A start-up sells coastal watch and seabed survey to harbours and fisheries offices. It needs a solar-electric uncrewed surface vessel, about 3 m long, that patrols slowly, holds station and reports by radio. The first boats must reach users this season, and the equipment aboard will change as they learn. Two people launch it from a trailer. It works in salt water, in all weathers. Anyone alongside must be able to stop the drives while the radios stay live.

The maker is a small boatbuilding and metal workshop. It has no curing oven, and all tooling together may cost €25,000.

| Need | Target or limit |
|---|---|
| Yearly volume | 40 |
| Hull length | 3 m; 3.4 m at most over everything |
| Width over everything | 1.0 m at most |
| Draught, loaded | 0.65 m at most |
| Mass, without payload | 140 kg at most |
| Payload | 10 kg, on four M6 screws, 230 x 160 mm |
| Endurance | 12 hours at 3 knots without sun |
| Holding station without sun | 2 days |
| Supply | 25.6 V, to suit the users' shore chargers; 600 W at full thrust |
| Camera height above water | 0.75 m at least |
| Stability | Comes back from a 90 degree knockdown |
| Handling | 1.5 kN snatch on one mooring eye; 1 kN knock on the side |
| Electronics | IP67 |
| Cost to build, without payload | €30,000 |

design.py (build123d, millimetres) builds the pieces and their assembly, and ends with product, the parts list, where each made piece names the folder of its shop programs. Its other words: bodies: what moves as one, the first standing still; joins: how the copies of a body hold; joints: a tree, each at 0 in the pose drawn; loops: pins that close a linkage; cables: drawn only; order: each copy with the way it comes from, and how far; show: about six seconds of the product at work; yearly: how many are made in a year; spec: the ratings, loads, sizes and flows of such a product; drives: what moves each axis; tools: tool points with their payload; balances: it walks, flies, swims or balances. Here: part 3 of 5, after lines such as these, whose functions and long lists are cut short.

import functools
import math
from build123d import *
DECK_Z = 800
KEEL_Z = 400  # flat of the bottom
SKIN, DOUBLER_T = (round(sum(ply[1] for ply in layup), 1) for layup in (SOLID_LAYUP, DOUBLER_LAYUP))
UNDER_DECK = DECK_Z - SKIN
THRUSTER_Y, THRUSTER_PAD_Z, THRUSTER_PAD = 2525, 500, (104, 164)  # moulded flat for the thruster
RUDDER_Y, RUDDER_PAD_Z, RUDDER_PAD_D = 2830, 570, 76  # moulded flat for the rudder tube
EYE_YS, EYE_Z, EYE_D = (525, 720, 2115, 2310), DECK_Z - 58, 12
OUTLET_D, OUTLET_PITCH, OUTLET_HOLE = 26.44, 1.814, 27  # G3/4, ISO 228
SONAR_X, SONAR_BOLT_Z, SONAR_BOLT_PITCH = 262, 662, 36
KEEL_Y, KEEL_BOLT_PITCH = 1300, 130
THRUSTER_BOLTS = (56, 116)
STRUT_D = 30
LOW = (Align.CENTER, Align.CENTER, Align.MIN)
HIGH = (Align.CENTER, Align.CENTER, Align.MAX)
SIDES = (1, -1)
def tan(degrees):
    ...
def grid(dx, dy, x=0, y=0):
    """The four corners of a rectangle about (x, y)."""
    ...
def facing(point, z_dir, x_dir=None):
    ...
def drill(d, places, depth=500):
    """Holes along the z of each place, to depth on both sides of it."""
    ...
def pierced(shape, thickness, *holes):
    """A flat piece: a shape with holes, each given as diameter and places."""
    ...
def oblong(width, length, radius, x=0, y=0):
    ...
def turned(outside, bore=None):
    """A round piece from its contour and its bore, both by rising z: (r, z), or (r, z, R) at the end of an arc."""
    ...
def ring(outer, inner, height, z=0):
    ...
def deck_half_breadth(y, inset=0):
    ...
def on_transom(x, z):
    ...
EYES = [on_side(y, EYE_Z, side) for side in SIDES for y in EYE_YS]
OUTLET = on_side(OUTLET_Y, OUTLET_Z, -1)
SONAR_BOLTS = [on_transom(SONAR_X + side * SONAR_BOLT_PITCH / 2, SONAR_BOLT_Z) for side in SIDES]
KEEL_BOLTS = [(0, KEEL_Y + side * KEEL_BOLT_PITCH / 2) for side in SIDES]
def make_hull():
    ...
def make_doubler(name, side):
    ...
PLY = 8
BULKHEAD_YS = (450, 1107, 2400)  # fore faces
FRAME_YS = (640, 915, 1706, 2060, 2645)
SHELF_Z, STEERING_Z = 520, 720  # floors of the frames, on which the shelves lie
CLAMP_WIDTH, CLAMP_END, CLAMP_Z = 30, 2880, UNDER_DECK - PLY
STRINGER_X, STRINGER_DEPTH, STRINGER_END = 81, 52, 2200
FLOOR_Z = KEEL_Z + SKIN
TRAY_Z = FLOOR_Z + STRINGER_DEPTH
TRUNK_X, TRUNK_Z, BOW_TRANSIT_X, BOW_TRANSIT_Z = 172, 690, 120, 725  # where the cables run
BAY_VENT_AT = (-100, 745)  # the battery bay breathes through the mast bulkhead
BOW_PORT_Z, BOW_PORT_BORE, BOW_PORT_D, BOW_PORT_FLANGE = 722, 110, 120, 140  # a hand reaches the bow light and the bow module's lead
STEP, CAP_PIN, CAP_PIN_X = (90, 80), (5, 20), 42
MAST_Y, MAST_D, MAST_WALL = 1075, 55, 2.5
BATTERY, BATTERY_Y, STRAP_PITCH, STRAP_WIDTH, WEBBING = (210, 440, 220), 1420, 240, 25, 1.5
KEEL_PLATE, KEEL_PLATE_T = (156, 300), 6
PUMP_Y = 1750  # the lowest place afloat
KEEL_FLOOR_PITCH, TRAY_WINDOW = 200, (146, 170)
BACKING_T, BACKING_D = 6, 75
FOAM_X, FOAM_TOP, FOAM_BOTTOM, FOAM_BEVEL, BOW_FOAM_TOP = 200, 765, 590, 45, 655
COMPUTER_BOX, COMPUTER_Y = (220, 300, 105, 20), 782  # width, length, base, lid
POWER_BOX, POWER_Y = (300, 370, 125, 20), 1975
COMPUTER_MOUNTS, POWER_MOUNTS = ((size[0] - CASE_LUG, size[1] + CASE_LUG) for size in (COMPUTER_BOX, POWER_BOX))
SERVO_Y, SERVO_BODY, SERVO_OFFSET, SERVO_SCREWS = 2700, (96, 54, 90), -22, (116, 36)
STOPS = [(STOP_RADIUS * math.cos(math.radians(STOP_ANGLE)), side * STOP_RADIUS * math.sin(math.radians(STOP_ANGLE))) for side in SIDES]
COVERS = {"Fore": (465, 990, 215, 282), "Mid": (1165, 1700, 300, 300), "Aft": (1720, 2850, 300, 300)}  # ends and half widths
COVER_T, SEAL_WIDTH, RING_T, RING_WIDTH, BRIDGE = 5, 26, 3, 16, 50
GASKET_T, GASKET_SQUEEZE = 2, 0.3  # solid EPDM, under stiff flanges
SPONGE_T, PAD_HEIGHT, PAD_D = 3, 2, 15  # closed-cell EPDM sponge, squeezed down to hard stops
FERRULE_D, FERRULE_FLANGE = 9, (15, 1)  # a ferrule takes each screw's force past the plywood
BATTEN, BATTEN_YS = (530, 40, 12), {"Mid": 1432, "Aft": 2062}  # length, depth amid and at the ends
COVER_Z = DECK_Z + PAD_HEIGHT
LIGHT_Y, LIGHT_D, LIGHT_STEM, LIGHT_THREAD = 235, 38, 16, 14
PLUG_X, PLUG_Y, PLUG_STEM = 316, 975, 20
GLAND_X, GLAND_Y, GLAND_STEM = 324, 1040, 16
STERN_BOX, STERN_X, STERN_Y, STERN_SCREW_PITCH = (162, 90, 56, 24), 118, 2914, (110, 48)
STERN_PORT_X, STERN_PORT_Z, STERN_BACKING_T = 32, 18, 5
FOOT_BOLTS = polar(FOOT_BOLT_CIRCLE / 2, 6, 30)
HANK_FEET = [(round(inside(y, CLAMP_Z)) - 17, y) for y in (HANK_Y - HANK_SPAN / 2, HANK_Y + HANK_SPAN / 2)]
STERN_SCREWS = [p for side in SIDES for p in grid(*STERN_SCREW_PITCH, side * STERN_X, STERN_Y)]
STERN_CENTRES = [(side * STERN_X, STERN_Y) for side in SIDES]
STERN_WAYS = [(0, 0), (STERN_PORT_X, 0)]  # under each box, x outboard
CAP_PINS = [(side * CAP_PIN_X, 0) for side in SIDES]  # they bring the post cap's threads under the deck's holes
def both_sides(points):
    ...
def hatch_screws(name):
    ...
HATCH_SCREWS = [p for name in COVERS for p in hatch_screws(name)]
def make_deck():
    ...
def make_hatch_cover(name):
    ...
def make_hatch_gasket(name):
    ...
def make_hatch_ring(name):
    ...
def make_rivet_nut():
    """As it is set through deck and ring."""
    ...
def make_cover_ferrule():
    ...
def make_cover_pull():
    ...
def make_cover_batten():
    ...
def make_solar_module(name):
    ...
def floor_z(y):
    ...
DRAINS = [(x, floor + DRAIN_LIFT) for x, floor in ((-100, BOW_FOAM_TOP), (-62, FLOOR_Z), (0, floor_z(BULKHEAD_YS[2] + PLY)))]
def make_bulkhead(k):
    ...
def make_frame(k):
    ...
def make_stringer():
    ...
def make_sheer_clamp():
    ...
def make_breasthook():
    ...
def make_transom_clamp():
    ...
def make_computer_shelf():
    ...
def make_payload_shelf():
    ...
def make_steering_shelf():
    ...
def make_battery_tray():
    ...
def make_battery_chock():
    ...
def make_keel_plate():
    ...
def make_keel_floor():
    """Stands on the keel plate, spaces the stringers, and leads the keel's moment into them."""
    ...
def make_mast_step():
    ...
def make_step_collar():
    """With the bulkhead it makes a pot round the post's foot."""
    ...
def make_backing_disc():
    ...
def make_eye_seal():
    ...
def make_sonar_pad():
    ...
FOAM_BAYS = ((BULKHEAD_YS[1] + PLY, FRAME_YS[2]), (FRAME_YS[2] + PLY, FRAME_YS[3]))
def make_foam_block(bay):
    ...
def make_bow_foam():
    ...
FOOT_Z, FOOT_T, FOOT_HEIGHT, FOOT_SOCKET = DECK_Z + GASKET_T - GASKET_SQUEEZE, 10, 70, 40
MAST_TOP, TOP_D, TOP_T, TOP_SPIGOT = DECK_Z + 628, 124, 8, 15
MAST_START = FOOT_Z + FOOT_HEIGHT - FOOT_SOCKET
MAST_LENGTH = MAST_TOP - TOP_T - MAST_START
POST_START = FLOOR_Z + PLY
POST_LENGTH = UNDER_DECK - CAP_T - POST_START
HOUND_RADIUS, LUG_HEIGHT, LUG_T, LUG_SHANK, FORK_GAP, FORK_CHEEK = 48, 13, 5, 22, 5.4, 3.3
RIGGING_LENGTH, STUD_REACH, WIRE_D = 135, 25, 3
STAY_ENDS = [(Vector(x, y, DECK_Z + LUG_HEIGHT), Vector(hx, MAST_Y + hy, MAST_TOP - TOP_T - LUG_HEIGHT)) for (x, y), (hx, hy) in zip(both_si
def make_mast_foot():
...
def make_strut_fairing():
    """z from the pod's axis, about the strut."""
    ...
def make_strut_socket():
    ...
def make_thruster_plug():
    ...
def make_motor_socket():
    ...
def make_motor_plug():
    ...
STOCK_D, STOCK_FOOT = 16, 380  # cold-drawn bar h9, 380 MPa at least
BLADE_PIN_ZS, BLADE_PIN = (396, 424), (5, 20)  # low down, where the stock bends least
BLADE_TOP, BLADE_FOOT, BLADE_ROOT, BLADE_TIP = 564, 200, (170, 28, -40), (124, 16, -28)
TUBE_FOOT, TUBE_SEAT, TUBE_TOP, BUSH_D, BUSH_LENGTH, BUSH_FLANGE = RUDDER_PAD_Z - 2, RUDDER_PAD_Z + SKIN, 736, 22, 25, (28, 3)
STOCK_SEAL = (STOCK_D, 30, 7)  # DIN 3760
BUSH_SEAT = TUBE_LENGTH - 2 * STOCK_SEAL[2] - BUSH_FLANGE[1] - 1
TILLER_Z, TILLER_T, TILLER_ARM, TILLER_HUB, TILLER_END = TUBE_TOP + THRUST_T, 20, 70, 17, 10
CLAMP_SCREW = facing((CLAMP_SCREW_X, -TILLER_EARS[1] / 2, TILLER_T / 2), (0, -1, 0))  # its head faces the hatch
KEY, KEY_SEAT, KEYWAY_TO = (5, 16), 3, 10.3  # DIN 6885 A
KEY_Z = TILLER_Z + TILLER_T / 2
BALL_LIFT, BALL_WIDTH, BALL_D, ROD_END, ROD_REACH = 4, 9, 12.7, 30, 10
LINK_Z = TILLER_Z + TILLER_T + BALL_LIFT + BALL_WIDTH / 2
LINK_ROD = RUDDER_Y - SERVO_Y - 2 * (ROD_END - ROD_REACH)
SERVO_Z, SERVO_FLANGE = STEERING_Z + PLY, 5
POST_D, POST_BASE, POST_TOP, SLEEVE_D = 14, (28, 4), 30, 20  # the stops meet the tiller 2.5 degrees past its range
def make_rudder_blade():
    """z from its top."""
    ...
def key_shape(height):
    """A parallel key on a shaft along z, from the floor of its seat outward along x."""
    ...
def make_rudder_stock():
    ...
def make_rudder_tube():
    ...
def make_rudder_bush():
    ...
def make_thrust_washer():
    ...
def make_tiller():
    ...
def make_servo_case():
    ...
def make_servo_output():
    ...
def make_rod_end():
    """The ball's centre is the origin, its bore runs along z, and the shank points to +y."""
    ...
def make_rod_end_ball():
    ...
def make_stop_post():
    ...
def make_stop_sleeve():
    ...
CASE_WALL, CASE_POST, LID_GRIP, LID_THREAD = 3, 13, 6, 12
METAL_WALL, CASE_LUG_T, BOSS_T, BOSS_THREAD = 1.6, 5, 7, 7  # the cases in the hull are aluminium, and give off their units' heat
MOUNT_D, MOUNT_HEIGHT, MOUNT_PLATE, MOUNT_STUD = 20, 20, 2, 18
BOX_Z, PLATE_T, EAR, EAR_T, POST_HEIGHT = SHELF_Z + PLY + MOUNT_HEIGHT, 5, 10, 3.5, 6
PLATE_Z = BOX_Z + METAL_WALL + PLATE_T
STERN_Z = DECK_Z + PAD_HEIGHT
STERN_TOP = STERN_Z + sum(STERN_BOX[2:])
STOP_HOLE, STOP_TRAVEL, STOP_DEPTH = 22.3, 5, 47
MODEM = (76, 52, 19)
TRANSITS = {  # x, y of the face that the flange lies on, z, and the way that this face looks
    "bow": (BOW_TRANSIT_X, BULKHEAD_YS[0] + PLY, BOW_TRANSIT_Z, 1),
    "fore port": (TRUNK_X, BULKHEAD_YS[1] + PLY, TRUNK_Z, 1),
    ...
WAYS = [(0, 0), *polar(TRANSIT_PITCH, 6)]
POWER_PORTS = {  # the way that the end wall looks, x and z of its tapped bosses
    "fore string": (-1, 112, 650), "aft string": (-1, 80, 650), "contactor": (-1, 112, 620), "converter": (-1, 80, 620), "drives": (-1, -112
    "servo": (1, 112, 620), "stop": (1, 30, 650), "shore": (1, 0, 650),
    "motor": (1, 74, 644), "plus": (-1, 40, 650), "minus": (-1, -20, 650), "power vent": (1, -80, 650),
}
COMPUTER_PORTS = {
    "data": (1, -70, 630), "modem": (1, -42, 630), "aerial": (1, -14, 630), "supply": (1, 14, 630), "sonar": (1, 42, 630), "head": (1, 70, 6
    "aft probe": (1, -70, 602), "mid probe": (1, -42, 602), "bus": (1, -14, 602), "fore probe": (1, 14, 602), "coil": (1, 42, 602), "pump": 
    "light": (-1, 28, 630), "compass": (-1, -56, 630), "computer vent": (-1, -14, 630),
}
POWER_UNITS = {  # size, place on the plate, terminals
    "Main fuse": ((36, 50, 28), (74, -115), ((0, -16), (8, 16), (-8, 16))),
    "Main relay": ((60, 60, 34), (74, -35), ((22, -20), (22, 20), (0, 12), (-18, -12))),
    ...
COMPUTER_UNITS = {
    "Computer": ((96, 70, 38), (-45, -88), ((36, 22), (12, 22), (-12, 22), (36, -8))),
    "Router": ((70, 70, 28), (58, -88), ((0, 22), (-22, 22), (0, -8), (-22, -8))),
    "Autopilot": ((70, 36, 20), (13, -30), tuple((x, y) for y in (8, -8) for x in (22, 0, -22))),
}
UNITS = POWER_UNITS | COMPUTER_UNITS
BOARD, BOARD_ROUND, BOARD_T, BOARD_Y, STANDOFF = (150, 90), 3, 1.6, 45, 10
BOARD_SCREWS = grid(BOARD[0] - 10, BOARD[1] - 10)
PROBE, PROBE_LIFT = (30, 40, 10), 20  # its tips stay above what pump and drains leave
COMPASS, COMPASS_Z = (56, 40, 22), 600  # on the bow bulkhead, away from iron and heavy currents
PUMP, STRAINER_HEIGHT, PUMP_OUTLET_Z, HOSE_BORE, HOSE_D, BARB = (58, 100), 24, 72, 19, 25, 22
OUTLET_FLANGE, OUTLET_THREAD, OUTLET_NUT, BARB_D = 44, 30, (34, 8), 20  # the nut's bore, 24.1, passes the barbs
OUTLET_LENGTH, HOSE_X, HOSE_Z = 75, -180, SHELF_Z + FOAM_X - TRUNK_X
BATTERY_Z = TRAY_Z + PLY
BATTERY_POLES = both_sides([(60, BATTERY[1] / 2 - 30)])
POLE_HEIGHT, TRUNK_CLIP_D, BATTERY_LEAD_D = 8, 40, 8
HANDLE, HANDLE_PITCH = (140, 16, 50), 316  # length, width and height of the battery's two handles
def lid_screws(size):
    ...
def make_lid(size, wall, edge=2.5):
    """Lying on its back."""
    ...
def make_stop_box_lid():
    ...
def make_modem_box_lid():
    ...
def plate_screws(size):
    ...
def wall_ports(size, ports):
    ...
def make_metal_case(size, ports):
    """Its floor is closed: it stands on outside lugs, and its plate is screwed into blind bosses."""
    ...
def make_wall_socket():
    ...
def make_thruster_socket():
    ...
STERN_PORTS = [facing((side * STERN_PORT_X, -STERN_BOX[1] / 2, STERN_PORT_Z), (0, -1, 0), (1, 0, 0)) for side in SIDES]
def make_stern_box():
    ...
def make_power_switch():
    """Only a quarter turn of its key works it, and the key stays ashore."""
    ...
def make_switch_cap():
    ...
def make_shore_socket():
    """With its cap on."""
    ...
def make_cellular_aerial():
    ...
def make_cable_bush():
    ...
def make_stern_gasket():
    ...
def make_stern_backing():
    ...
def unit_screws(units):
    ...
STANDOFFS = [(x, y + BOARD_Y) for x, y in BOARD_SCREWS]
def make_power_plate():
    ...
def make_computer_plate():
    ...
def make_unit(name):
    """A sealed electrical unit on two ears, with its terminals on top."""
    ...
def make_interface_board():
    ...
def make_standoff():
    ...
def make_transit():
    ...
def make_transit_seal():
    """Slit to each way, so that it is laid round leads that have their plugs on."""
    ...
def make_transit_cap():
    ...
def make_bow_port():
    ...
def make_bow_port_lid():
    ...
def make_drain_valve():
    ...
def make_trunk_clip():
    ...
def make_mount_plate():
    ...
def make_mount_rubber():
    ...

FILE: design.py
def make_battery():
    width, length, height = BATTERY
    with BuildPart() as battery:
        extrude(oblong(width, length, 8), amount=height)
        chamfer(battery.faces().sort_by(Axis.Z)[-1].edges(), 2)
        with BuildSketch(Plane.XY.offset(height - 25)):  # seam of the lid
            RectangleRounded(width + 2, length + 2, 8)
            RectangleRounded(width - 2, length - 2, 7, mode=Mode.SUBTRACT)
        extrude(amount=2, mode=Mode.SUBTRACT)
        with Locations(*[(x, y, height) for x, y in BATTERY_POLES]):
            Cylinder(11, POLE_HEIGHT, align=LOW)
        with BuildSketch(*[Plane.XZ.offset(way * HANDLE_PITCH / 2) for way in SIDES]), Locations((0, height)):
            RectangleRounded(HANDLE[0], 2 * HANDLE[2], 20)
            RectangleRounded(HANDLE[0] - 24, 2 * HANDLE[2] - 24, 8, mode=Mode.SUBTRACT)
        extrude(amount=HANDLE[1] / 2, both=True)
        add(drill(8, [(x, y, height + POLE_HEIGHT) for x, y in BATTERY_POLES], 14), mode=Mode.SUBTRACT)  # M8 terminals
    return battery.part


def make_cable_lug():
    with BuildPart() as lug:
        add(pierced(oblong(16, 24, 7, 0, 4), 2, (8.4, [(0, 0)])))
        with Locations((0, 22, 4.5)):
            Cylinder(4.5, 16, rotation=(90, 0, 0))
    return lug.part


def make_terminal_boot():
    """From the battery's lid, over pole, bolt and lug."""
    with BuildPart() as boot:
        for wall, mode in ((1.5, Mode.ADD), (0, Mode.SUBTRACT)):
            with BuildSketch():
                Circle(10.7 + wall)
                Rectangle(17 + 2 * wall, 32 - wall, align=(Align.CENTER, Align.MIN))
            extrude(amount=POLE_HEIGHT + 10 + wall, mode=mode)
    return boot.part


def make_battery_strap():
    width, height = BATTERY[0], BATTERY[2] + PLY
    with BuildPart() as strap:
        with BuildSketch(Plane.XZ), Locations((0, height / 2)):
            RectangleRounded(width + 2 * WEBBING, height + 2 * WEBBING, 1 + WEBBING)
            RectangleRounded(width, height, 1, mode=Mode.SUBTRACT)
        extrude(amount=STRAP_WIDTH / 2, both=True)
        with Locations((0, 0, height + WEBBING)):
            Box(46, STRAP_WIDTH + 8, 10, align=LOW)  # cam buckle
    return strap.part


def make_modem():
    with BuildPart() as modem:
        extrude(oblong(*MODEM[:2], 4), amount=-MODEM[2])
    return modem.part


def make_inertial_unit():
    with BuildPart() as unit:
        extrude(oblong(*COMPASS[:2], 4), amount=COMPASS[2])
        chamfer(unit.faces().sort_by(Axis.Z)[-1].edges(), 1)
    return unit.part


def make_leak_probe(size):
    width, height, thickness = size
    with BuildPart() as probe:
        with BuildSketch():
            RectangleRounded(width, height, width / 10)
            with Locations((0, -height / 2)):
                Rectangle(0.4 * width, height / 2, mode=Mode.SUBTRACT)  # the water closes this gap
        extrude(amount=thickness)
    return probe.part


PUMP_ENDS = [Vector(0, y, floor_z(y)) for y in (PUMP_Y - PUMP[0] / 2, PUMP_Y + PUMP[0] / 2)]
PUMP_PLACE = facing((PUMP_ENDS[0] + PUMP_ENDS[1]) / 2, Vector(1, 0, 0).cross(PUMP_ENDS[1] - PUMP_ENDS[0]), (1, 0, 0))


def make_pump_strainer():
    """It stays on the hull, and the pump unclips from it."""
    r = PUMP[0] / 2
    with BuildPart() as strainer:
        add(turned([(r, 0), (r, STRAINER_HEIGHT)], [(r - 3, 1.5), (r - 3, STRAINER_HEIGHT)]))
        with PolarLocations(r, 12, 15):
            Box(10, 4, 14, align=LOW, mode=Mode.SUBTRACT)
    return strainer.part


def make_bilge_pump():
    r, height = PUMP[0] / 2, PUMP[1]
    with BuildPart() as pump:
        add(turned([(10, 4), (r - 3, 16), (r - 3, STRAINER_HEIGHT), (r, STRAINER_HEIGHT), (r - 3, STRAINER_HEIGHT + 3), (r - 3, height - 6), (r - 9, height, -6)]))
        with Locations(facing((0, 0, PUMP_OUTLET_Z), (-1, 0, 0))):
            add(ring(HOSE_BORE, 15, r + BARB))
    return pump.part


def make_skin_fitting():
    tail, r, flange = HOSE_BORE / 2, OUTLET_D / 2, OUTLET_FLANGE / 2
    barbs = [(radius, z - OUTLET_LENGTH) for z in (5, 10, 15) for radius in (BARB_D / 2, tail)]
    body = [(tail, -OUTLET_THREAD), (r - 1.2, -OUTLET_THREAD), (r, 1.2 - OUTLET_THREAD), (r, 0), (flange, 0), (flange, 2), (flange - 5, 5)]
    return turned([(tail - 0.5, -OUTLET_LENGTH), *barbs, *body], [(7.5, -OUTLET_LENGTH), (7.5, 5)])


def hose_path():
    start = (PUMP_PLACE * Pos(-PUMP[0] / 2, 0, PUMP_OUTLET_Z)).position
    bend, end = ((OUTLET * Pos(0, 0, -depth)).position for depth in (OUTLET_LENGTH + 90, OUTLET_LENGTH - BARB))
    return [start, Vector(HOSE_X, start.Y, start.Z), Vector(HOSE_X, PUMP_Y + 200, HOSE_Z), Vector(HOSE_X, FRAME_YS[3] + 30, HOSE_Z), bend, end]


def make_bilge_hose():
    corners = hose_path()
    with BuildPart() as hose:
        with BuildLine():
            FilletPolyline(*corners, radius=3 * HOSE_D)
        with BuildSketch(Plane(origin=corners[0], z_dir=corners[1] - corners[0])):
            Circle(HOSE_D / 2)
            Circle(HOSE_BORE / 2, mode=Mode.SUBTRACT)
        sweep()
    return hose.part


def make_hose_clip():
    with BuildPart() as clip:
        add(ring(HOSE_D + 1.4, HOSE_D, 9))
        with Locations((HOSE_D / 2 + 4.3, 0, 4.5)):
            Cylinder(4, 20, rotation=(90, 0, 0))
    return clip.part


def make_stop_body():
    return turned([(11, -13), (11, 0), (14.75, 0), (14.75, 9.8), (13.55, 11, -1.2)], [(9.17, 5), (9.17, 11)])


def make_stop_knob():
    return turned([(9, 10.2), (9, 20), (18.5, 20), (20, 21.5, -1.5), (20, 29.5), (10.5, 39, -9.5)])


def make_stop_nut():
    with BuildPart() as nut:
        add(ring(29, 22, 6, -8))
        with PolarLocations(14.5, 12):
            Cylinder(1.45, 8, align=HIGH, mode=Mode.SUBTRACT)
    return nut.part


def make_stop_contacts():
    with BuildPart() as contacts:
        extrude(Plane.XY.offset(-13) * oblong(29.5, 29.5, 2), amount=-6)
        with Locations((0, 0, -19)), GridLocations(10, 0, 2, 1):
            Box(9.7, 38, STOP_DEPTH - 19, align=HIGH)
    return contacts.part


# ---------------------------------------------------------------- standard parts
CAP_HEADS = {3: (5.5, 2.5), 4: (7, 3), 5: (8.5, 4), 6: (10, 5), 8: (13, 6)}  # ISO 4762: head and key
BUTTON_HEADS = {5: (9.5, 2.75, 3), 6: (10.5, 3.3, 4)}  # ISO 7380: head, its height, key
HEXAGONS = {5: 8, 6: 10, 8: 13, 10: 16, 12: 18}
BOLT_HEADS = {8: 5.3, 10: 6.4}  # ISO 4017
LOCK_NUTS = {5: (4.7, 6.2), 6: (5.2, 7), 8: (6.8, 9.2), 10: (8.4, 11.4), 12: (10.8, 14.4)}  # ISO 7040: hexagon and whole height
WASHERS = {5: (5.3, 10, 1), 6: (6.4, 18, 1.6), 8: (8.4, 16, 1.6), 10: (10.5, 20, 2)}  # ISO 7089; M6, which bears on wood, ISO 7093
BONDED_SEALS, BONDED_T = {8: (14, 8.7)}, 1
EYE_SHANK, EYE_COLLAR, EYE_RING, EYE_HEIGHT = 30, 30, (54, 30), 53  # collar and ring as DIN 580


def hexagon(across, height, z=0):
    with BuildPart() as prism:
        with BuildSketch(Plane.XY.offset(z)):
            RegularPolygon(across / 2, 6, major_radius=False)
        extrude(amount=height)
    return prism.part


def shank(d, length):
    return [(d / 2 - 0.1 * d, -length), (d / 2, 0.1 * d - length)]


def socket_screw(contour, key, depth):
    with BuildPart() as screw:
        add(turned(contour))
        add(hexagon(key, depth, contour[-1][1] - depth), mode=Mode.SUBTRACT)
    return screw.part


def make_cap_screw(d, length):
    head, key = CAP_HEADS[d]
    return socket_screw([*shank(d, length), (d / 2, 0), (head / 2, 0), (head / 2, 0.9 * d), (head / 2 - 0.1 * d, d)], key, 0.55 * d)


def make_button_screw(d, length):
    head, height, key = BUTTON_HEADS[d]
    return socket_screw([*shank(d, length), (d / 2, 0), (head / 2, 0), (head / 2, 0.4), (0.62 * key, height, -0.6 * head)], key, 0.6 * height)


def make_pod_screw():
    return socket_screw([*shank(4, 12), (2, -2.48), (4.48, 0)], 2.5, 1.7)


def make_bolt(d, length):
    with BuildPart() as bolt:
        add(turned([*shank(d, length), (d / 2, 0)]))
        add(hexagon(HEXAGONS[d], BOLT_HEADS[d]))
    return bolt.part


def make_nut(d):
    height, whole = LOCK_NUTS[d]
    with BuildPart() as nut:
        add(hexagon(HEXAGONS[d], height))
        add(turned([(0.47 * HEXAGONS[d], height), (0.47 * HEXAGONS[d], whole - 0.7), (0.4 * HEXAGONS[d], whole)]))
        add(drill(d, [(0, 0)]), mode=Mode.SUBTRACT)
    return nut.part


def make_thin_nut(d, across, height):
    with BuildPart() as nut:
        add(hexagon(across, height))
        add(drill(d, [(0, 0)]), mode=Mode.SUBTRACT)
    return nut.part


def make_washer(d):
    inner, outer, thickness = WASHERS[d]
    return ring(outer, inner, thickness)


def make_bonded_seal(d):
    return ring(*BONDED_SEALS[d], BONDED_T)  # steel ring and rubber lip as one, tightened


def make_pin(d, length):
    """ISO 8752, sprung into its hole; free, it is 0.5 larger."""
    with BuildPart() as pin:
        add(turned(spacer_contour(d + 0.08, length), [(0.3 * d, 0), (0.3 * d, length)]))
        Box(0.3, d, length, align=(Align.CENTER, Align.MIN, Align.MIN), mode=Mode.SUBTRACT)
    return pin.part


def make_eye_bolt():
    outer, inner = EYE_RING
    with BuildPart() as eye:
        add(turned([*shank(EYE_D, EYE_SHANK), (EYE_D / 2, 0), (EYE_COLLAR / 2, 0), (EYE_COLLAR / 2, 4.5), (3.5, 10)]))
        with Locations(Location((0, 0, EYE_HEIGHT - outer / 2), (90, 0, 0))):
            Torus((outer + inner) / 4, (outer - inner) / 4)
    return eye.part


def make_sleeve(outer, inner, length):
    return ring(outer, inner, length)


def make_threaded_rod(d, length):
    return turned([*shank(d, length), (d / 2, -0.1 * d), (0.4 * d, 0)])


def make_key():
    return key_shape(KEY[0])


# ---------------------------------------------------------------- where everything stands
OVER = Rot(180, 0, 0)
NUT_BEDDING, DISC_BEDDINGS = 0.3, (0.38, 0.5, 0.57, 0.5)  # of sealant and of thickened epoxy, on the curved inside of the hull


def on(z, points, origin=Location()):
    return [origin * Pos(x, y, z) for x, y in points]


def under(z, points, origin=Location()):
    return [place * OVER for place in on(z, points, origin)]


def above(places, height):
    return [place * Pos(0, 0, height) for place in places]


def behind(places, depth):
    """The far side of what lies depth thick under each place."""
    return [place * Pos(0, 0, -depth) * OVER for place in places]


def standing(y):
    return Location((0, y + PLY, 0), (90, 0, 0))


def along(start, end, across=None):
    return facing(start, end - start, across)


def on_wall(x, y, z, way):
    """A place on a bulkhead or frame whose fore face is at y, on the side that looks aft (1) or forward (-1); its y is up."""
    return facing((x, y + PLY * (way > 0), z), (0, way, 0), (-way, 0, 0))


def on_deck_edge(y):
    """A place on the port edge of the deck, its y along the edge."""
    fore, aft = (Vector(deck_half_breadth(y + step, LEAD_INSET), y + step, DECK_Z) for step in (-10, 10))
    return facing((fore + aft) / 2, (0, 0, 1), (aft - fore).cross(Vector(0, 0, 1)))


CENTRE = [(0, 0)]
MAST, HEAD = Pos(0, MAST_Y, 0), Pos(0, MAST_Y, MAST_TOP)
POD = facing((0, POD_Y, POD_Z), (0, 1, 0), (0, 0, 1))
THRUSTER, RUDDER, SERVO = Pos(0, THRUSTER_Y, 0), Pos(0, RUDDER_Y, 0), Pos(0, SERVO_Y, 0)
POWER, COMPUTER = Pos(0, POWER_Y, 0), Pos(0, COMPUTER_Y, 0)
SQUEEZED = GASKET_T - GASKET_SQUEEZE
SPONGE_Z = DECK_Z - (SPONGE_T - PAD_HEIGHT) / 2

STRINGERS = [Plane.YZ.offset(x).location for x in (STRINGER_X, -STRINGER_X - PLY)]
SHEER_CLAMPS = [Pos(0, 0, CLAMP_Z), Location((0, 0, UNDER_DECK), (0, 180, 0))]
CHOCKS = [Pos(0, BATTERY_Y, BATTERY_Z) * Rot(0, 0, turn) * Pos(0, BATTERY[1] / 2) for turn in (0, 180)]
FOAM_BLOCKS = [[Pos(side * FOAM_X, sum(bay) / 2, FOAM_BOTTOM) * Rot(0, 0, 90 - 90 * side) * Rot(90, 0, 0) for side in SIDES] for bay in FOAM_BAYS]
TRUNK_CLIPS = [Pos(side * TRUNK_X, y, TRUNK_Z) * Rot(0, 0, 90 - 90 * side) * Rot(90, 0, 0) for side, y in ((1, 1300), (1, 1500), (-1, 1300), (-1, 1500), (-1, 1900))]
HOSE_LOOP = facing((HOSE_X, FRAME_YS[3] + PLY / 2, HOSE_Z), (0, 1, 0), (0, 0, -1))
BAY_VENT = facing((BAY_VENT_AT[0], BULKHEAD_YS[1] + PLY, BAY_VENT_AT[1]), (0, 1, 0))
TRANSIT_PLACES = [facing((x, y, z), (0, way, 0), (1, 0, 0)) for x, y, z, way in TRANSITS.values()]
PROBES = [on_wall(x, y, floor_z(y + PLY) + PROBE_LIFT + PROBE[1] / 2, way) for x, y, way in ((64, BULKHEAD_YS[1], -1), (0, FRAME_YS[2], -1), (-60, BULKHEAD_YS[2], 1))]
DRAIN_VALVES = [on_wall(x, y, z, way) for (x, z), y, way in zip(DRAINS, BULKHEAD_YS, (-1, -1, 1))]
BOW_PORT, COMPASS_PLACE = (on_wall(0, BULKHEAD_YS[0], z, 1) for z in (BOW_PORT_Z, COMPASS_Z))
EYE_DISCS = [behind([eye], SKIN + DOUBLER_T + bedding)[0] for eye, bedding in zip(EYES, DISC_BEDDINGS * len(SIDES))]
KEEL_WASHERS = on(FLOOR_Z + KEEL_PLATE_T, KEEL_BOLTS)
HOSE_CLIPS = [along(a, b) * Pos(0, 0, 6) for a, b in (hose_path()[:2], hose_path()[:-3:-1])]

FERRULES = on(COVER_Z + COVER_T, HATCH_SCREWS)
PULL_SPANS = [[Vector(*hatch_screws(name)[k + step], COVER_Z + COVER_T) for step in (0, 1)] for name, k in zip(COVERS, (10, 10, 18))]  # between two screws
PULLS = [facing((a + b) / 2, (0, 0, 1), (b - a).cross(Vector(0, 0, 1))) for a, b in PULL_SPANS]
MAST_SEALS = on(FOOT_Z + FOOT_T, FOOT_BOLTS, MAST)
STAY_PINS = [way.cross(Vector(0, 0, 1)) for way in [(foot - top).normalized() for foot, top in STAY_ENDS]]
DECK_EYES = [facing(foot - Vector(0, 0, LUG_HEIGHT), (0, 0, 1), pin.cross(Vector(0, 0, 1))) for (foot, _), pin in zip(STAY_ENDS, STAY_PINS)]
MAST_EYES = [facing(top + Vector(0, 0, LUG_HEIGHT), (0, 0, -1), pin.cross(Vector(0, 0, 1))) for (_, top), pin in zip(STAY_ENDS, STAY_PINS)]
STAYS = [along(foot, top, pin.cross(top - foot)) for (foot, top), pin in zip(STAY_ENDS, STAY_PINS)]
CLEVIS_SCREWS = [facing(end + pin.normalized() * (FORK_GAP / 2 + FORK_CHEEK), pin) for ends, pin in zip(STAY_ENDS, STAY_PINS) for end in ends]
STAY_WASHERS = behind(DECK_EYES, SKIN + PLY) + behind(MAST_EYES, TOP_T + SHEET)
HANK_ENDS = [[Vector(side * x, y, DECK_Z) for x, y in HANK_FEET] for side in SIDES]
HANK_RAILS = [facing((fore + aft) / 2, (0, 0, 1), aft - fore) for fore, aft in HANK_ENDS]
HANKS = [place * Location((0, 0, HANK_D / 2), (0, 90, 0)) for place in HANK_RAILS]
HANK_WASHERS = under(CLAMP_Z, both_sides(HANK_FEET))
DECK_SOCKETS = on(DECK_Z, both_sides([(PLUG_X, PLUG_Y)]))
LIGHT, GLAND, VENT = on(DECK_Z, [(0, LIGHT_Y), *both_sides([(GLAND_X, GLAND_Y)])])
LEAD_CLIPS = [on_deck_edge(y) for y in CLIP_YS]
MAST_TIES = [MAST * Pos(0, 0, DECK_Z + height) for height in (150, 310, 470)]

PANELS = [HEAD * Pos(side * PANEL_X, PANEL_BACK, PANEL_Z) for side in SIDES]
WHIP = HEAD * Pos(0, RADIO_GLAND_Y, PANEL_Z + RADIO[2] / 2)
BAR_Z = PLATE_TOP + SHEET + BAR_LIFT + BAR / 2
BAR_SCREWS = on(BAR_Z - BAR / 2 + BAR_WALL, BAR_BOLTS, HEAD)
CARRIER_TOPS = on(PLATE_TOP + SHEET, CARRIER_BOLTS + CARRIER_SCREWS, HEAD)
BRACKET_BOLTS = under(CRADLE_HEIGHT, BRACKET_SCREWS, HEAD)
HEAD_WASHERS = behind(BAR_SCREWS, BAR_WALL + BAR_LIFT + 3 * SHEET) + behind(CARRIER_TOPS[:2], 3 * SHEET) + behind(CARRIER_TOPS[2:] + BRACKET_BOLTS, 2 * SHEET)
TUBE_PLUGS = [HEAD * facing((side * BAR_LENGTH / 2, BAR_Y, BAR_Z), (side, 0, 0), (0, 1, 0)) for side in SIDES]
SONAR = Pos(SONAR_X, SONAR_Y, SONAR_SHELF_Z)
SONAR_WASHERS = behind(SONAR_BOLTS, SKIN + BACKING_T)

STERN_BOXES = [place * Rot(0, 0, turn) for place, turn in zip(on(STERN_Z, STERN_CENTRES), (0, 180))]
STERN_WASHERS = on(STERN_Z + CASE_WALL, STERN_SCREWS)
STERN_LIDS = under(STERN_TOP, STERN_CENTRES)
SHORE_SOCKET, POWER_SWITCH, CELLULAR_AERIAL, BOX_VENT = STERN_FITTINGS = [place * port for place in STERN_BOXES for port in STERN_PORTS]
CABLE_BUSHES = [bush for place in STERN_BOXES for bush in on(CASE_WALL, STERN_WAYS, place)] + [HEAD * facing((x, PANEL_BACK + SHEET, CARRIER_WAY_Z), (0, 1, 0)) for x in CARRIER_WAY_XS]
STOP = Pos(STERN_X, STERN_Y, STERN_TOP)
MOUNTS = on(SHELF_Z + PLY, grid(*COMPUTER_MOUNTS), COMPUTER) + on(SHELF_Z + PLY, grid(*POWER_MOUNTS), POWER)
MOUNT_WASHERS = behind(MOUNTS, PLY) + above(MOUNTS, MOUNT_HEIGHT + CASE_LUG_T)
UNIT_PLACES = {name: (POWER if name in POWER_UNITS else COMPUTER) * Pos(*UNITS[name][1], PLATE_Z) for name in UNITS}
UNIT_SCREWS = on(PLATE_Z + EAR_T, unit_screws(POWER_UNITS), POWER) + on(PLATE_Z + EAR_T, unit_screws(COMPUTER_UNITS), COMPUTER)
BOARD_PLACE = COMPUTER * Pos(0, BOARD_Y, PLATE_Z + STANDOFF)
CASES = [(POWER * Pos(0, 0, BOX_Z), POWER_BOX), (COMPUTER * Pos(0, 0, BOX_Z), COMPUTER_BOX), *[(place, STERN_BOX) for place in STERN_BOXES]]
LID_SCREWS = [screw for place, size in CASES for screw in on(size[2] + LID_GRIP, lid_screws(size), place)]
PLATE_SCREWS = [screw for place, size in CASES[:2] for screw in on(METAL_WALL + PLATE_T, plate_screws(size), place)]
PORTS = {name: place * port for (place, size), ports in zip(CASES, (POWER_PORTS, COMPUTER_PORTS)) for name, port in wall_ports(size, ports).items()}
BATTERY_GLANDS, CASE_VENTS = ([PORTS[name] for name in names] for names in (("plus", "minus"), ("power vent", "computer vent")))
WALL_SOCKETS = {name: place for name, place in PORTS.items() if place not in (*BATTERY_GLANDS, *CASE_VENTS, PORTS["motor"])}
PLUGS = {name: place * Pos(0, 0, M12_STAND) for name, place in WALL_SOCKETS.items()}
HEAD_PLUGS, LIGHT_PLUG = [HEAD * port for port in SWITCH_PORTS + TEE_PORTS], behind([LIGHT], LIGHT_THREAD)[0]
TEE_PLUGS = HEAD_PLUGS[len(SWITCH_PORTS) :]
THRUSTER_PLUGS = [THRUSTER * Pos(0, 0, STRUT_TOP), PORTS["motor"]]
BATTERY_PLACE = Pos(0, BATTERY_Y, BATTERY_Z)
LUGS = on(BATTERY[2] + POLE_HEIGHT, BATTERY_POLES, BATTERY_PLACE)

THRUSTER_SEALS = under(FLANGE_Z, grid(*THRUSTER_BOLTS), THRUSTER)
THRUSTER_WASHERS = behind(THRUSTER_SEALS, FLANGE_T + SKIN + BACKING_T)
POD_PINS = [POD * facing((-PIN_LENGTH / 2, 0, z), (1, 0, 0)) for z in (HUB_PIN_AT, DRIVE_PIN_AT)]
PROP_NUT_AT = PROP_END + WASHERS[10][2]
BUTTON_ANODES = [Pos(0, KEEL_Y, KEEL_Z) * place for place in FIN_ANODES] + [POD * Pos(0, 0, NOSE_TIP) * OVER]
MOTOR_SOCKET = POD * Pos(LEAD_WAY_X, 0, NOSE_END)
BLADE_PINS = [RUDDER * facing((-BLADE_PIN[1] / 2, 0, z), (1, 0, 0)) for z in BLADE_PIN_ZS]
TILLERS = [RUDDER * Pos(0, 0, TILLER_Z), SERVO * Pos(0, 0, TILLER_Z)]
CLAMP_SCREWS = [place * CLAMP_SCREW for place in TILLERS]
STOP_POSTS = on(SERVO_Z, STOPS, RUDDER)
LINK_PINS = [place * Pos(TILLER_ARM, 0, LINK_Z - TILLER_Z) for place in TILLERS]
ROD_ENDS = [LINK_PINS[0] * Rot(0, 0, 180), LINK_PINS[1]]
LINK_NUTS = [place * facing((0, ROD_END, 0), (0, 1, 0)) for place in ROD_ENDS]
SERVO_BOLTS = on(SERVO_Z + SERVO_FLANGE, grid(*SERVO_SCREWS, SERVO_OFFSET), SERVO)
STEERING_WASHERS = behind(SERVO_BOLTS, SERVO_FLANGE + PLY) + under(STEERING_Z, STOPS, RUDDER)


def copies(piece, places):
    return [place * piece for place in places]


def nuts_on(washers, d):
    return copies(make_nut(d), above(washers, WASHERS[d][2]))


if __name__ == "__main__":
    assembly = Compound(children=[
        Location() * make_hull(),  # Hull-1
        Location() * make_doubler("Fore", 1),  # Fore port doubler-1
        Location() * make_doubler("Aft", 1),  # Aft port doubler-1
        Location() * make_doubler("Fore", -1),  # Fore starboard doubler-1
        Location() * make_doubler("Aft", -1),  # Aft starboard doubler-1
        standing(BULKHEAD_YS[0]) * make_bulkhead(0),  # Bow bulkhead-1
        standing(BULKHEAD_YS[1]) * make_bulkhead(1),  # Mast bulkhead-1
        standing(BULKHEAD_YS[2]) * make_bulkhead(2),  # Aft bulkhead-1
        standing(FRAME_YS[0]) * make_frame(0),  # Bow frame-1
        standing(FRAME_YS[1]) * make_frame(1),  # Fore frame-1
        standing(FRAME_YS[2]) * make_frame(2),  # Midship frame-1
        standing(FRAME_YS[3]) * make_frame(3),  # Aft frame-1
        standing(FRAME_YS[4]) * make_frame(4),  # Stern frame-1
        *copies(make_stringer(), STRINGERS),  # Stringer
        COMPUTER * Pos(0, 0, SHELF_Z) * make_computer_shelf(),  # Computer shelf-1
        POWER * Pos(0, 0, SHELF_Z) * make_payload_shelf(),  # Payload shelf-1
        RUDDER * Pos(0, 0, STEERING_Z) * make_steering_shelf(),  # Steering shelf-1
        Pos(0, BATTERY_Y, TRAY_Z) * make_battery_tray(),  # Battery tray-1
        *copies(make_battery_chock(), CHOCKS),  # Battery chock
        COMPUTER * Pos(0, 0, FLOOR_Z) * make_sonar_pad(),  # Sonar pad-1
        Location() * make_bow_foam(),  # Bow foam-1
        *copies(make_foam_block(0), FOAM_BLOCKS[0]),  # Long foam block
        *copies(make_foam_block(1), FOAM_BLOCKS[1]),  # Short foam block
        *copies(make_eye_bolt(), above(EYES, SQUEEZED)),  # Eye bolt
        *copies(make_eye_seal(), above(EYES, -GASKET_SQUEEZE / 2)),  # Eye seal
        *copies(make_backing_disc(), EYE_DISCS),  # Backing disc
        *copies(make_nut(EYE_D), above(EYE_DISCS, BACKING_T)),  # Eye nut
        Pos(0, KEEL_Y, KEEL_Z) * make_keel(),  # Keel-1
        Pos(0, 0, FLOOR_Z) * make_keel_plate(),  # Keel plate-1
        *copies(make_washer(10), KEEL_WASHERS),  # Keel washer
        *copies(make_o_ring(BOLT_ORING), on(KEEL_Z - ORING_SEAT / 2, KEEL_BOLTS) + on(THRUSTER_PAD_Z - ORING_SEAT / 2, grid(*THRUSTER_BOLTS), THRUSTER)),  # Bolt O-ring
        *copies(make_keel_floor(), [Pos(0, 0, FLOOR_Z + KEEL_PLATE_T) * standing(KEEL_Y + (way * KEEL_FLOOR_PITCH - PLY) / 2) for way in SIDES]),  # Keel floor
        *copies(make_bolt(10, 35), above(KEEL_WASHERS, WASHERS[10][2])),  # Keel bolt
        POD * make_pod_nose(),  # Pod nose-1
        POD * make_pod_case(),  # Pod case-1
        POD * Pos(0, 0, sum(ORING_GROOVE[1:]) / 2) * make_o_ring(POD_ORING),  # Pod seal-1
        *copies(make_pod_screw(), [POD * place for place in POD_SCREWS]),  # Pod screw
        POD * Pos(0, 0, STATOR_AT) * make_stator(),  # Motor stator-1
        POD * Pos(0, 0, STATOR_AT) * make_windings(),  # Motor windings-1
        POD * Pos(0, 0, ROTOR_AT) * make_rotor(),  # Motor rotor-1
        POD * make_rotor_hub(),  # Rotor hub-1
        POD * make_propeller_shaft(),  # Propeller shaft-1
        *copies(make_pin(PIN_D, PIN_LENGTH), POD_PINS),  # Shaft pin
        POD * Pos(0, 0, FORE_BEARING_AT) * make_bearing_ring(FORE_BEARING, False),  # Fore bearing inner ring-1
        POD * Pos(0, 0, FORE_BEARING_AT) * make_bearing_ring(FORE_BEARING, True),  # Fore bearing outer ring-1
        POD * Pos(0, 0, AFT_BEARING_AT) * make_bearing_ring(AFT_BEARING, False),  # Aft bearing inner ring-1
        POD * Pos(0, 0, AFT_BEARING_AT) * make_bearing_ring(AFT_BEARING, True),  # Aft bearing outer ring-1
        POD * Pos(0, 0, AFT_BEARING_AT - 1.2) * make_circlip(BORE_CLIP_GROOVE[0], -2.8, -5.4, 6.6, 1.2),  # Bore circlip-1
        POD * make_seal_sleeve(),  # Seal sleeve-1
        POD * Pos(0, 0, sum(TRACK_GROOVE[1:]) / 2) * make_o_ring(*TRACK_ORING),  # Sleeve O-ring-1
        POD * Pos(0, 0, SEAL_AT[0]) * make_lip_seal(INNER_SEAL),  # Shaft seal-1
        POD * Pos(0, 0, SEAL_AT[1]) * make_lip_seal(OUTER_SEAL),  # Outer shaft seal-1
        POD * Pos(0, 0, PROP_AT) * make_propeller(),  # Propeller-1
        POD * Pos(0, 0, PROP_END) * make_washer(10),  # Propeller washer-1
        POD * Pos(0, 0, PROP_NUT_AT) * make_nut(10),  # Propeller nut-1
        POD * Pos(0, 0, PROP_NUT_AT + LOCK_NUTS[10][1]) * make_anode(),  # Anode-1
        *copies(make_button_anode(), BUTTON_ANODES),  # Button anode
        *copies(make_cap_screw(6, 12), above(BUTTON_ANODES, ANODE_FLOOR)),  # Anode screw
        MOTOR_SOCKET * make_motor_socket(),  # Motor socket-1
        MOTOR_SOCKET * make_motor_plug(),  # Motor plug-1
        POD * Location((*POD_PROBE_AT, NOSE_END), (0, 0, -90)) * make_leak_probe(POD_PROBE),  # Pod probe-1
        THRUSTER * Pos(0, 0, STRUT_FOOT) * make_strut(),  # Strut-1
        THRUSTER * Pos(0, 0, STRUT_FOOT + sum(SPIGOT_GROOVE[1:]) / 2) * make_o_ring(*SPIGOT_ORING),  # Spigot O-ring-1
        POD * Pos(STRUT_PIN_X, 0, STRUT_AT + STRUT_D / 2 - STRUT_WALL) * make_pin(*STRUT_PIN),  # Strut pin-1
        THRUSTER * Pos(0, 0, FLANGE_Z) * make_strut_flange(),  # Strut flange-1
        THRUSTER * Pos(0, 0, POD_Z) * make_strut_fairing(),  # Strut fairing-1
        THRUSTER * Pos(0, 0, THRUSTER_PAD_Z - ORING_SEAT / 2) * make_o_ring(STRUT_ORING),  # Strut O-ring-1
        THRUSTER * Pos(0, 0, THRUSTER_PAD_Z + SKIN) * make_strut_backing(),  # Strut backing-1
        THRUSTER * Pos(0, 0, STRUT_TOP) * make_strut_socket(),  # Strut socket-1
        *copies(make_thruster_plug(), THRUSTER_PLUGS),  # Thruster plug
        *copies(make_bonded_seal(8), THRUSTER_SEALS + MAST_SEALS),  # Bolt seal
        *copies(make_bolt(8, 30), above(THRUSTER_SEALS, BONDED_T)),  # Thruster bolt
        *copies(make_washer(8), THRUSTER_WASHERS),  # Thruster washer
        *nuts_on(THRUSTER_WASHERS, 8),  # Thruster nut
        RUDDER * Pos(0, 0, TUBE_FOOT) * make_rudder_tube(),  # Rudder tube-1
        *copies(make_rudder_bush(), on(TUBE_FOOT, CENTRE, RUDDER) + under(TUBE_FOOT + BUSH_SEAT, CENTRE, RUDDER)),  # Rudder bush
        *copies(make_lip_seal(STOCK_SEAL), [RUDDER * Pos(0, 0, TUBE_TOP - 1 - k * STOCK_SEAL[2]) * OVER for k in (1, 0)]),  # Stock seal
        RUDDER * Pos(0, 0, TUBE_TOP) * make_thrust_washer(),  # Thrust washer-1
        RUDDER * Pos(0, 0, STOCK_FOOT) * make_rudder_stock(),  # Rudder stock-1
        RUDDER * Pos(0, 0, BLADE_TOP) * make_rudder_blade(),  # Rudder blade-1
        *copies(make_pin(*BLADE_PIN), BLADE_PINS),  # Blade pin
        RUDDER * Pos(0, 0, KEY_Z) * make_key(),  # Tiller key-1
        *copies(make_tiller(), TILLERS),  # Tiller
        *copies(make_cap_screw(6, 25), CLAMP_SCREWS),  # Tiller screw
        *copies(make_sleeve(10, 6.4, BALL_LIFT), above(LINK_PINS, -BALL_WIDTH / 2 - BALL_LIFT)),  # Link spacer
        *copies(make_rod_end_ball(), ROD_ENDS),  # Rod end ball
        *copies(make_rod_end(), ROD_ENDS),  # Rod end
        *copies(make_cap_screw(6, 25), above(LINK_PINS, BALL_WIDTH / 2)),  # Link screw
        LINK_NUTS[1] * Pos(0, 0, -ROD_REACH) * OVER * make_threaded_rod(6, LINK_ROD),  # Drag link-1
        *copies(make_thin_nut(6, HEXAGONS[6], 3.2), LINK_NUTS),  # Link nut
        SERVO * Pos(0, 0, SERVO_Z) * make_servo_case(),  # Rudder servo-1
        SERVO * Pos(0, 0, SERVO_Z) * make_servo_output(),  # Rudder servo output-1
        *copies(make_button_screw(6, 25), SERVO_BOLTS),  # Servo screw
        *copies(make_stop_post(), STOP_POSTS),  # Stop post
        *copies(make_stop_sleeve(), STOP_POSTS),  # Stop sleeve
        *copies(make_cap_screw(6, 50), above(STOP_POSTS, POST_TOP + WASHERS[6][2])),  # Stop screw
        *copies(make_washer(6), STEERING_WASHERS + above(STOP_POSTS, POST_TOP)),  # Steering washer
        *nuts_on(STEERING_WASHERS, 6),  # Steering nut
        PUMP_PLACE * make_pump_strainer(),  # Pump strainer-1
        PUMP_PLACE * make_bilge_pump(),  # Bilge pump-1
        *copies(make_drain_valve(), DRAIN_VALVES),  # Drain valve
        OUTLET * make_skin_fitting(),  # Skin fitting-1
        OUTLET * Pos(0, 0, -SKIN - DOUBLER_T - NUT_BEDDING) * OVER * make_thin_nut(OUTLET_D, *OUTLET_NUT),  # Skin fitting nut-1
        Location() * make_bilge_hose(),  # Bilge hose-1
        *copies(make_hose_clip(), HOSE_CLIPS),  # Hose clip
        *copies(make_leak_probe(PROBE), PROBES),  # Leak probe
        *copies(make_transit(), TRANSIT_PLACES),  # Cable transit
        *copies(make_transit_seal(), TRANSIT_PLACES),  # Transit seal
        *copies(make_transit_cap(), TRANSIT_PLACES),  # Transit cap
        BOW_PORT * make_bow_port(),  # Bow port-1
        BOW_PORT * make_bow_port_lid(),  # Bow port lid-1
        *copies(make_trunk_clip(), [*TRUNK_CLIPS, HOSE_LOOP]),  # Cable clip
        BATTERY_PLACE * make_battery(),  # Battery-1
        *copies(make_battery_strap(), [Pos(0, BATTERY_Y + way * STRAP_PITCH / 2, TRAY_Z) for way in SIDES]),  # Battery strap
        *copies(make_cable_lug(), LUGS),  # Battery lug
        *copies(make_bolt(8, 12), above(LUGS, 2)),  # Terminal bolt
        *copies(make_terminal_boot(), above(LUGS, -POLE_HEIGHT)),  # Terminal boot
        *copies(make_mount_plate(), MOUNTS + behind(MOUNTS, -MOUNT_HEIGHT)),  # Mount stud
        *copies(make_mount_rubber(), MOUNTS),  # Mount rubber
        *copies(make_washer(6), MOUNT_WASHERS),  # Mount washer
        *nuts_on(MOUNT_WASHERS, 6),  # Mount nut
        POWER * Pos(0, 0, BOX_Z) * make_metal_case(POWER_BOX, POWER_PORTS),  # Power box-1
        POWER * Pos(0, 0, BOX_Z + sum(POWER_BOX[2:])) * OVER * make_lid(POWER_BOX, METAL_WALL),  # Power box lid-1
        POWER * Pos(0, 0, BOX_Z + METAL_WALL) * make_power_plate(),  # Power plate-1
        UNIT_PLACES["Main fuse"] * make_unit("Main fuse"),  # Main fuse-1
        UNIT_PLACES["Main relay"] * make_unit("Main relay"),  # Main relay-1
        UNIT_PLACES["Contactor"] * make_unit("Contactor"),  # Contactor-1
        UNIT_PLACES["Motor controller"] * make_unit("Motor controller"),  # Motor controller-1
        UNIT_PLACES["Distribution block"] * make_unit("Distribution block"),  # Distribution block-1
        UNIT_PLACES["Converter"] * make_unit("Converter"),  # Converter-1
        *copies(make_unit("Live fuses"), [UNIT_PLACES["Live fuses"], UNIT_PLACES["Drive fuses"]]),  # Branch fuse
        *copies(make_unit("Fore solar regulator"), [UNIT_PLACES[f"{end} solar regulator"] for end in ("Fore", "Aft")]),  # Solar regulator
        COMPUTER * Pos(0, 0, BOX_Z) * make_metal_case(COMPUTER_BOX, COMPUTER_PORTS),  # Computer box-1
        COMPUTER * Pos(0, 0, BOX_Z + sum(COMPUTER_BOX[2:])) * OVER * make_lid(COMPUTER_BOX, METAL_WALL),  # Computer box lid-1
        COMPUTER * Pos(0, 0, BOX_Z + METAL_WALL) * make_computer_plate(),  # Computer plate-1
        UNIT_PLACES["Computer"] * make_unit("Computer"),  # Computer-1
        UNIT_PLACES["Router"] * make_unit("Router"),  # Router-1
        UNIT_PLACES["Autopilot"] * make_unit("Autopilot"),  # Autopilot-1
        COMPASS_PLACE * make_inertial_unit(),  # Inertial unit-1
        *copies(make_cap_screw(4, 8), UNIT_SCREWS),  # Thread-locked screw
        *copies(make_standoff(), on(PLATE_Z, STANDOFFS, COMPUTER)),  # Standoff
        BOARD_PLACE * make_interface_board(),  # Interface board-1
        *copies(make_cap_screw(3, 6), on(BOARD_T, BOARD_SCREWS, BOARD_PLACE)),  # Board screw
        *copies(make_cap_screw(4, 16), LID_SCREWS),  # Lid screw
        *copies(make_cap_screw(4, 10), PLATE_SCREWS),  # Plate screw
        *copies(make_wall_socket(), WALL_SOCKETS.values()),  # Wall socket
        PORTS["motor"] * make_thruster_socket(),  # Thruster socket-1
        *copies(make_gland(BATTERY_LEAD_D), BATTERY_GLANDS),  # Battery gland
        *copies(make_cable_plug(), [*PLUGS.values(), *HEAD_PLUGS, LIGHT_PLUG]),  # Cable plug
        Location() * make_deck(),  # Deck-1
        *copies(make_sheer_clamp(), SHEER_CLAMPS),  # Sheer clamp
        Pos(0, 0, CLAMP_Z) * make_breasthook(),  # Breasthook-1
        Pos(0, 0, CLAMP_Z) * make_transom_clamp(),  # Transom clamp-1
        Pos(0, 0, UNDER_DECK - RING_T) * make_hatch_ring("Fore"),  # Fore hatch ring-1
        Pos(0, 0, UNDER_DECK - RING_T) * make_hatch_ring("Mid"),  # Mid hatch ring-1
        Pos(0, 0, UNDER_DECK - RING_T) * make_hatch_ring("Aft"),  # Aft hatch ring-1
        Pos(0, 0, SPONGE_Z) * make_hatch_gasket("Fore"),  # Fore hatch gasket-1
        Pos(0, 0, SPONGE_Z) * make_hatch_gasket("Mid"),  # Mid hatch gasket-1
        Pos(0, 0, SPONGE_Z) * make_hatch_gasket("Aft"),  # Aft hatch gasket-1
        Pos(0, 0, COVER_Z) * make_hatch_cover("Fore"),  # Fore hatch cover-1
        Pos(0, 0, COVER_Z) * make_hatch_cover("Mid"),  # Mid hatch cover-1
        Pos(0, 0, COVER_Z) * make_hatch_cover("Aft"),  # Aft hatch cover-1
        *copies(make_cover_batten(), [Pos(0, 0, COVER_Z) * standing(y - PLY / 2) for y in BATTEN_YS.values()]),  # Cover batten
        *copies(make_cover_pull(), PULLS),  # Cover pull
        *copies(make_rivet_nut(), on(DECK_Z, HATCH_SCREWS)),  # Rivet nut
        *copies(make_cover_ferrule(), FERRULES),  # Cover ferrule

        *copies(make_button_screw(5, 25), above(FERRULES, FERRULE_FLANGE[1])),  # Hatch screw
        Pos(0, 0, DECK_Z) * make_solar_module("Bow"),  # Bow solar module-1
        Pos(0, 0, COVER_Z + COVER_T) * make_solar_module("Fore"),  # Fore solar module-1
        Pos(0, 0, COVER_Z + COVER_T) * make_solar_module("Mid"),  # Mid solar module-1
        Pos(0, 0, COVER_Z + COVER_T) * make_solar_module("Aft"),  # Aft solar module-1
        LIGHT * make_light_base(),  # Bow light-1
        LIGHT * make_light_lens(),  # Bow light lens-1
        LIGHT * make_light_cap(),  # Bow light cap-1
        GLAND * make_gland(SONAR_LEAD_D),  # Deck gland-1
        *copies(make_deck_vent(), [VENT, BOX_VENT, BAY_VENT, *CASE_VENTS]),  # Membrane vent
        POWER_SWITCH * make_power_switch(),  # Power switch-1
        POWER_SWITCH * make_switch_cap(),  # Switch cap-1
        SHORE_SOCKET * make_shore_socket(),  # Shore socket-1
        CELLULAR_AERIAL * make_cellular_aerial(),  # Cellular aerial-1
        *copies(make_cable_bush(), CABLE_BUSHES),  # Cable bush
        *copies(make_thin_nut(GLAND_STEM, 22, 5), behind([LIGHT, GLAND, VENT], SKIN) + behind(STERN_FITTINGS, CASE_WALL) + behind([BAY_VENT], PLY)),  # Gland nut
        *copies(make_deck_socket(), DECK_SOCKETS),  # Deck socket
        *copies(make_thin_nut(PLUG_STEM, 26, 6), behind(DECK_SOCKETS, SKIN)),  # Socket nut
        *copies(make_deck_plug(), DECK_SOCKETS),  # Deck plug
        *copies(make_hank_rail(), HANK_RAILS),  # Hank rail
        *copies(make_washer(5), HANK_WASHERS),  # Rail washer
        *copies(make_cap_screw(5, 20), above(HANK_WASHERS, WASHERS[5][2])),  # Rail screw
        *copies(make_hank(), HANKS),  # Cable hank
        on_deck_edge(SADDLE_Y) * make_lead_saddle(),  # Lead saddle-1
        *copies(make_lead_clip(), LEAD_CLIPS),  # Lead clip
        *copies(make_stern_backing(), above(STERN_BOXES, UNDER_DECK - STERN_BACKING_T - STERN_Z)),  # Stern backing
        *copies(make_stern_gasket(), on(SPONGE_Z, STERN_CENTRES)),  # Stern gasket
        *copies(make_sleeve(PAD_D, WASHERS[5][0], PAD_HEIGHT), on(DECK_Z, STERN_SCREWS)),  # Stern box spacer
        *copies(make_stern_box(), STERN_BOXES),  # Stern box
        *copies(make_washer(5), STERN_WASHERS),  # Stern box washer
        *copies(make_button_screw(5, 16), above(STERN_WASHERS, WASHERS[5][2])),  # Stern box screw
        STERN_LIDS[0] * make_stop_box_lid(),  # Stop box lid-1
        STERN_LIDS[1] * make_modem_box_lid(),  # Modem box lid-1
        Pos(-STERN_X, STERN_Y, STERN_TOP - CASE_WALL) * make_modem(),  # Satellite modem-1
        STOP * make_stop_body(),  # Emergency stop body-1
        STOP * make_stop_knob(),  # Emergency stop knob-1
        STOP * Pos(0, 0, 2 - CASE_WALL) * make_stop_nut(),  # Emergency stop nut-1
        STOP * make_stop_contacts(),  # Emergency stop contacts-1
        Location() * make_sonar_bracket(),  # Sonar bracket-1
        on_transom(SONAR_X, SONAR_BOLT_Z) * Pos(0, 0, -SKIN) * OVER * make_sonar_backing(),  # Sonar backing-1
        *copies(make_cap_screw(5, 25), above(SONAR_BOLTS, SHEET)),  # Sonar screw
        *copies(make_washer(5), SONAR_WASHERS),  # Sonar washer
        *nuts_on(SONAR_WASHERS, 5),  # Sonar nut
        SONAR * make_sonar_transducer(),  # Sonar transducer-1
        SONAR * make_sonar_head(),  # Sonar head-1
        MAST * Pos(0, 0, FLOOR_Z) * make_mast_step(),  # Mast step-1
        MAST * Pos(0, 0, POST_START) * make_step_collar(),  # Step collar-1
        MAST * Pos(0, 0, POST_START) * make_tube(POST_LENGTH),  # Mast post-1
        MAST * Location((0, 0, UNDER_DECK), (0, 180, 0)) * make_post_cap(),  # Post cap-1
        *copies(make_pin(*CAP_PIN), under(DECK_Z - 0.5, CAP_PINS, MAST)),  # Cap pin
        MAST * Pos(0, 0, DECK_Z - GASKET_SQUEEZE / 2) * make_mast_gasket(),  # Mast gasket-1
        MAST * Pos(0, 0, FOOT_Z) * make_mast_foot(),  # Mast foot-1
        MAST * Pos(0, 0, MAST_START) * make_tube(MAST_LENGTH),  # Mast-1
        HEAD * Rot(0, 180, 0) * make_mast_top(),  # Mast top-1
        *copies(make_bolt(8, 30), above(MAST_SEALS, BONDED_T)),  # Mast bolt
        *copies(make_mast_tie(), MAST_TIES),  # Mast tie
        *copies(make_stay_eye(), DECK_EYES + MAST_EYES),  # Stay eye
        *copies(make_washer(6), STAY_WASHERS),  # Stay washer
        *nuts_on(STAY_WASHERS, 6),  # Stay nut
        *copies(make_rigging_screw(), STAYS),  # Rigging screw
        *copies(make_thin_nut(5, HEXAGONS[5], 2.5), above(STAYS, RIGGING_LENGTH)),  # Rigging nut
        *copies(make_stay(0), STAYS[::2]),  # Fore stay
        *copies(make_stay(1), STAYS[1::2]),  # Aft stay
        *copies(make_cap_screw(5, 12), CLEVIS_SCREWS),  # Clevis screw
        HEAD * make_head_cradle(),  # Head cradle-1
        HEAD * Pos(0, 0, CRADLE_HEIGHT) * make_head_plate(),  # Head plate-1
        HEAD * make_panel_carrier(),  # Panel carrier-1
        HEAD * make_lidar_bracket(),  # Lidar bracket-1
        HEAD * Pos(0, BAR_Y, BAR_Z) * make_cross_bar(),  # Cross bar-1
        *copies(make_tube_plug(), TUBE_PLUGS),  # Bar plug
        *copies(make_sleeve(10, 5.3, BAR_LIFT), on(PLATE_TOP + SHEET, BAR_BOLTS, HEAD)),  # Bar spacer
        *copies(make_cap_screw(5, 35), BAR_SCREWS),  # Bar screw
        *copies(make_cap_screw(5, 20), CARRIER_TOPS[:2]),  # Cradle screw
        *copies(make_cap_screw(5, 16), CARRIER_TOPS[2:] + BRACKET_BOLTS),  # Head screw
        *copies(make_washer(5), HEAD_WASHERS),  # Head washer
        *nuts_on(HEAD_WASHERS, 5),  # Head nut
        *copies(make_panel_aerial(), PANELS),  # Panel aerial
        HEAD * Pos(0, PANEL_BACK, PANEL_Z) * make_radio(),  # Radio-1
        *copies(make_cap_screw(6, 12), [HEAD * facing((x, PANEL_BACK + SHEET, z), (0, 1, 0)) for x, z in PANEL_SCREWS]),  # Panel screw
        WHIP * make_whip_base(),  # Whip base-1
        WHIP * make_whip(),  # Whip-1
        HEAD * Pos(0, LIDAR_Y, LIDAR_Z) * make_lidar(),  # Lidar-1
        *copies(make_camera(), [HEAD * place for place in CAMERAS]),  # Camera
        HEAD * make_head_switch(),  # Network switch-1
        HEAD * make_masthead_junction(),  # Masthead junction-1
        *copies(make_cap_screw(4, 10), on(PLATE_TOP, CAMERA_SCREWS + SWITCH_SCREWS, HEAD) + under(LIDAR_Z - SHEET, LIDAR_SCREWS, HEAD) + above([HEAD * place for place in TEE_SCREWS], SHEET)),  # Sensor screw
        HEAD * Pos(GNSS_X, BAR_Y, BAR_Z + BAR / 2) * make_aerial_post(),  # Aerial post-1
        HEAD * Pos(GNSS_X, BAR_Y, BAR_Z + BAR / 2 + GNSS_POST) * make_gnss_aerial(),  # GNSS aerial-1
        HEAD * Pos(GNSS_X, BAR_Y, BAR_Z + BAR / 2 - BAR_WALL) * OVER * make_cap_screw(5, 50),  # Aerial screw-1
    ])


# ---------------------------------------------------------------- cables
def cable(d, *corners, colour="black", bend=3.2):
    """A lead through corners, each rounded to bend diameters."""
    points = [Vector(c) for c in corners]
    ways = [(b - a).normalized() for a, b in zip(points, points[1:])]
    through = [(points[0], ways[0])]
    for corner, a, b in zip(points[1:], ways, ways[1:]):
        reach = max(bend * d * tan(a.get_angle(b) / 2), d / 2)
        through += [(corner - a * reach, a), (corner + b * reach, b)]
    through.append((points[-1], ways[-1]))
    return {"d": d, "finish": f"{colour} rubber", "through": [["hull", xyz(point), xyz(way)] for point, way in through]}


def xyz(vector):
    return [round(v, 3) + 0.0 for v in vector]


def via(transit, way, heading=1, leads=(36, 36)):
    """The two corners on either side of one way of a transit; heading 1 runs aft."""
    x, y, z, looks = TRANSITS[transit]
    return [Vector(x + WAYS[way][0], y + 4 * looks + step * heading, z + WAYS[way][1]) for step in (-leads[0], leads[1])]


def leaving(place, lead=24, start=M12_PLUG):
    """From the tail of a plug, straight on to the first corner."""
    return [(place * Pos(0, 0, start + step)).position for step in (0, lead)]


def entering(place, lead=24, start=M12_PLUG):
    return leaving(place, lead, start)[::-1]
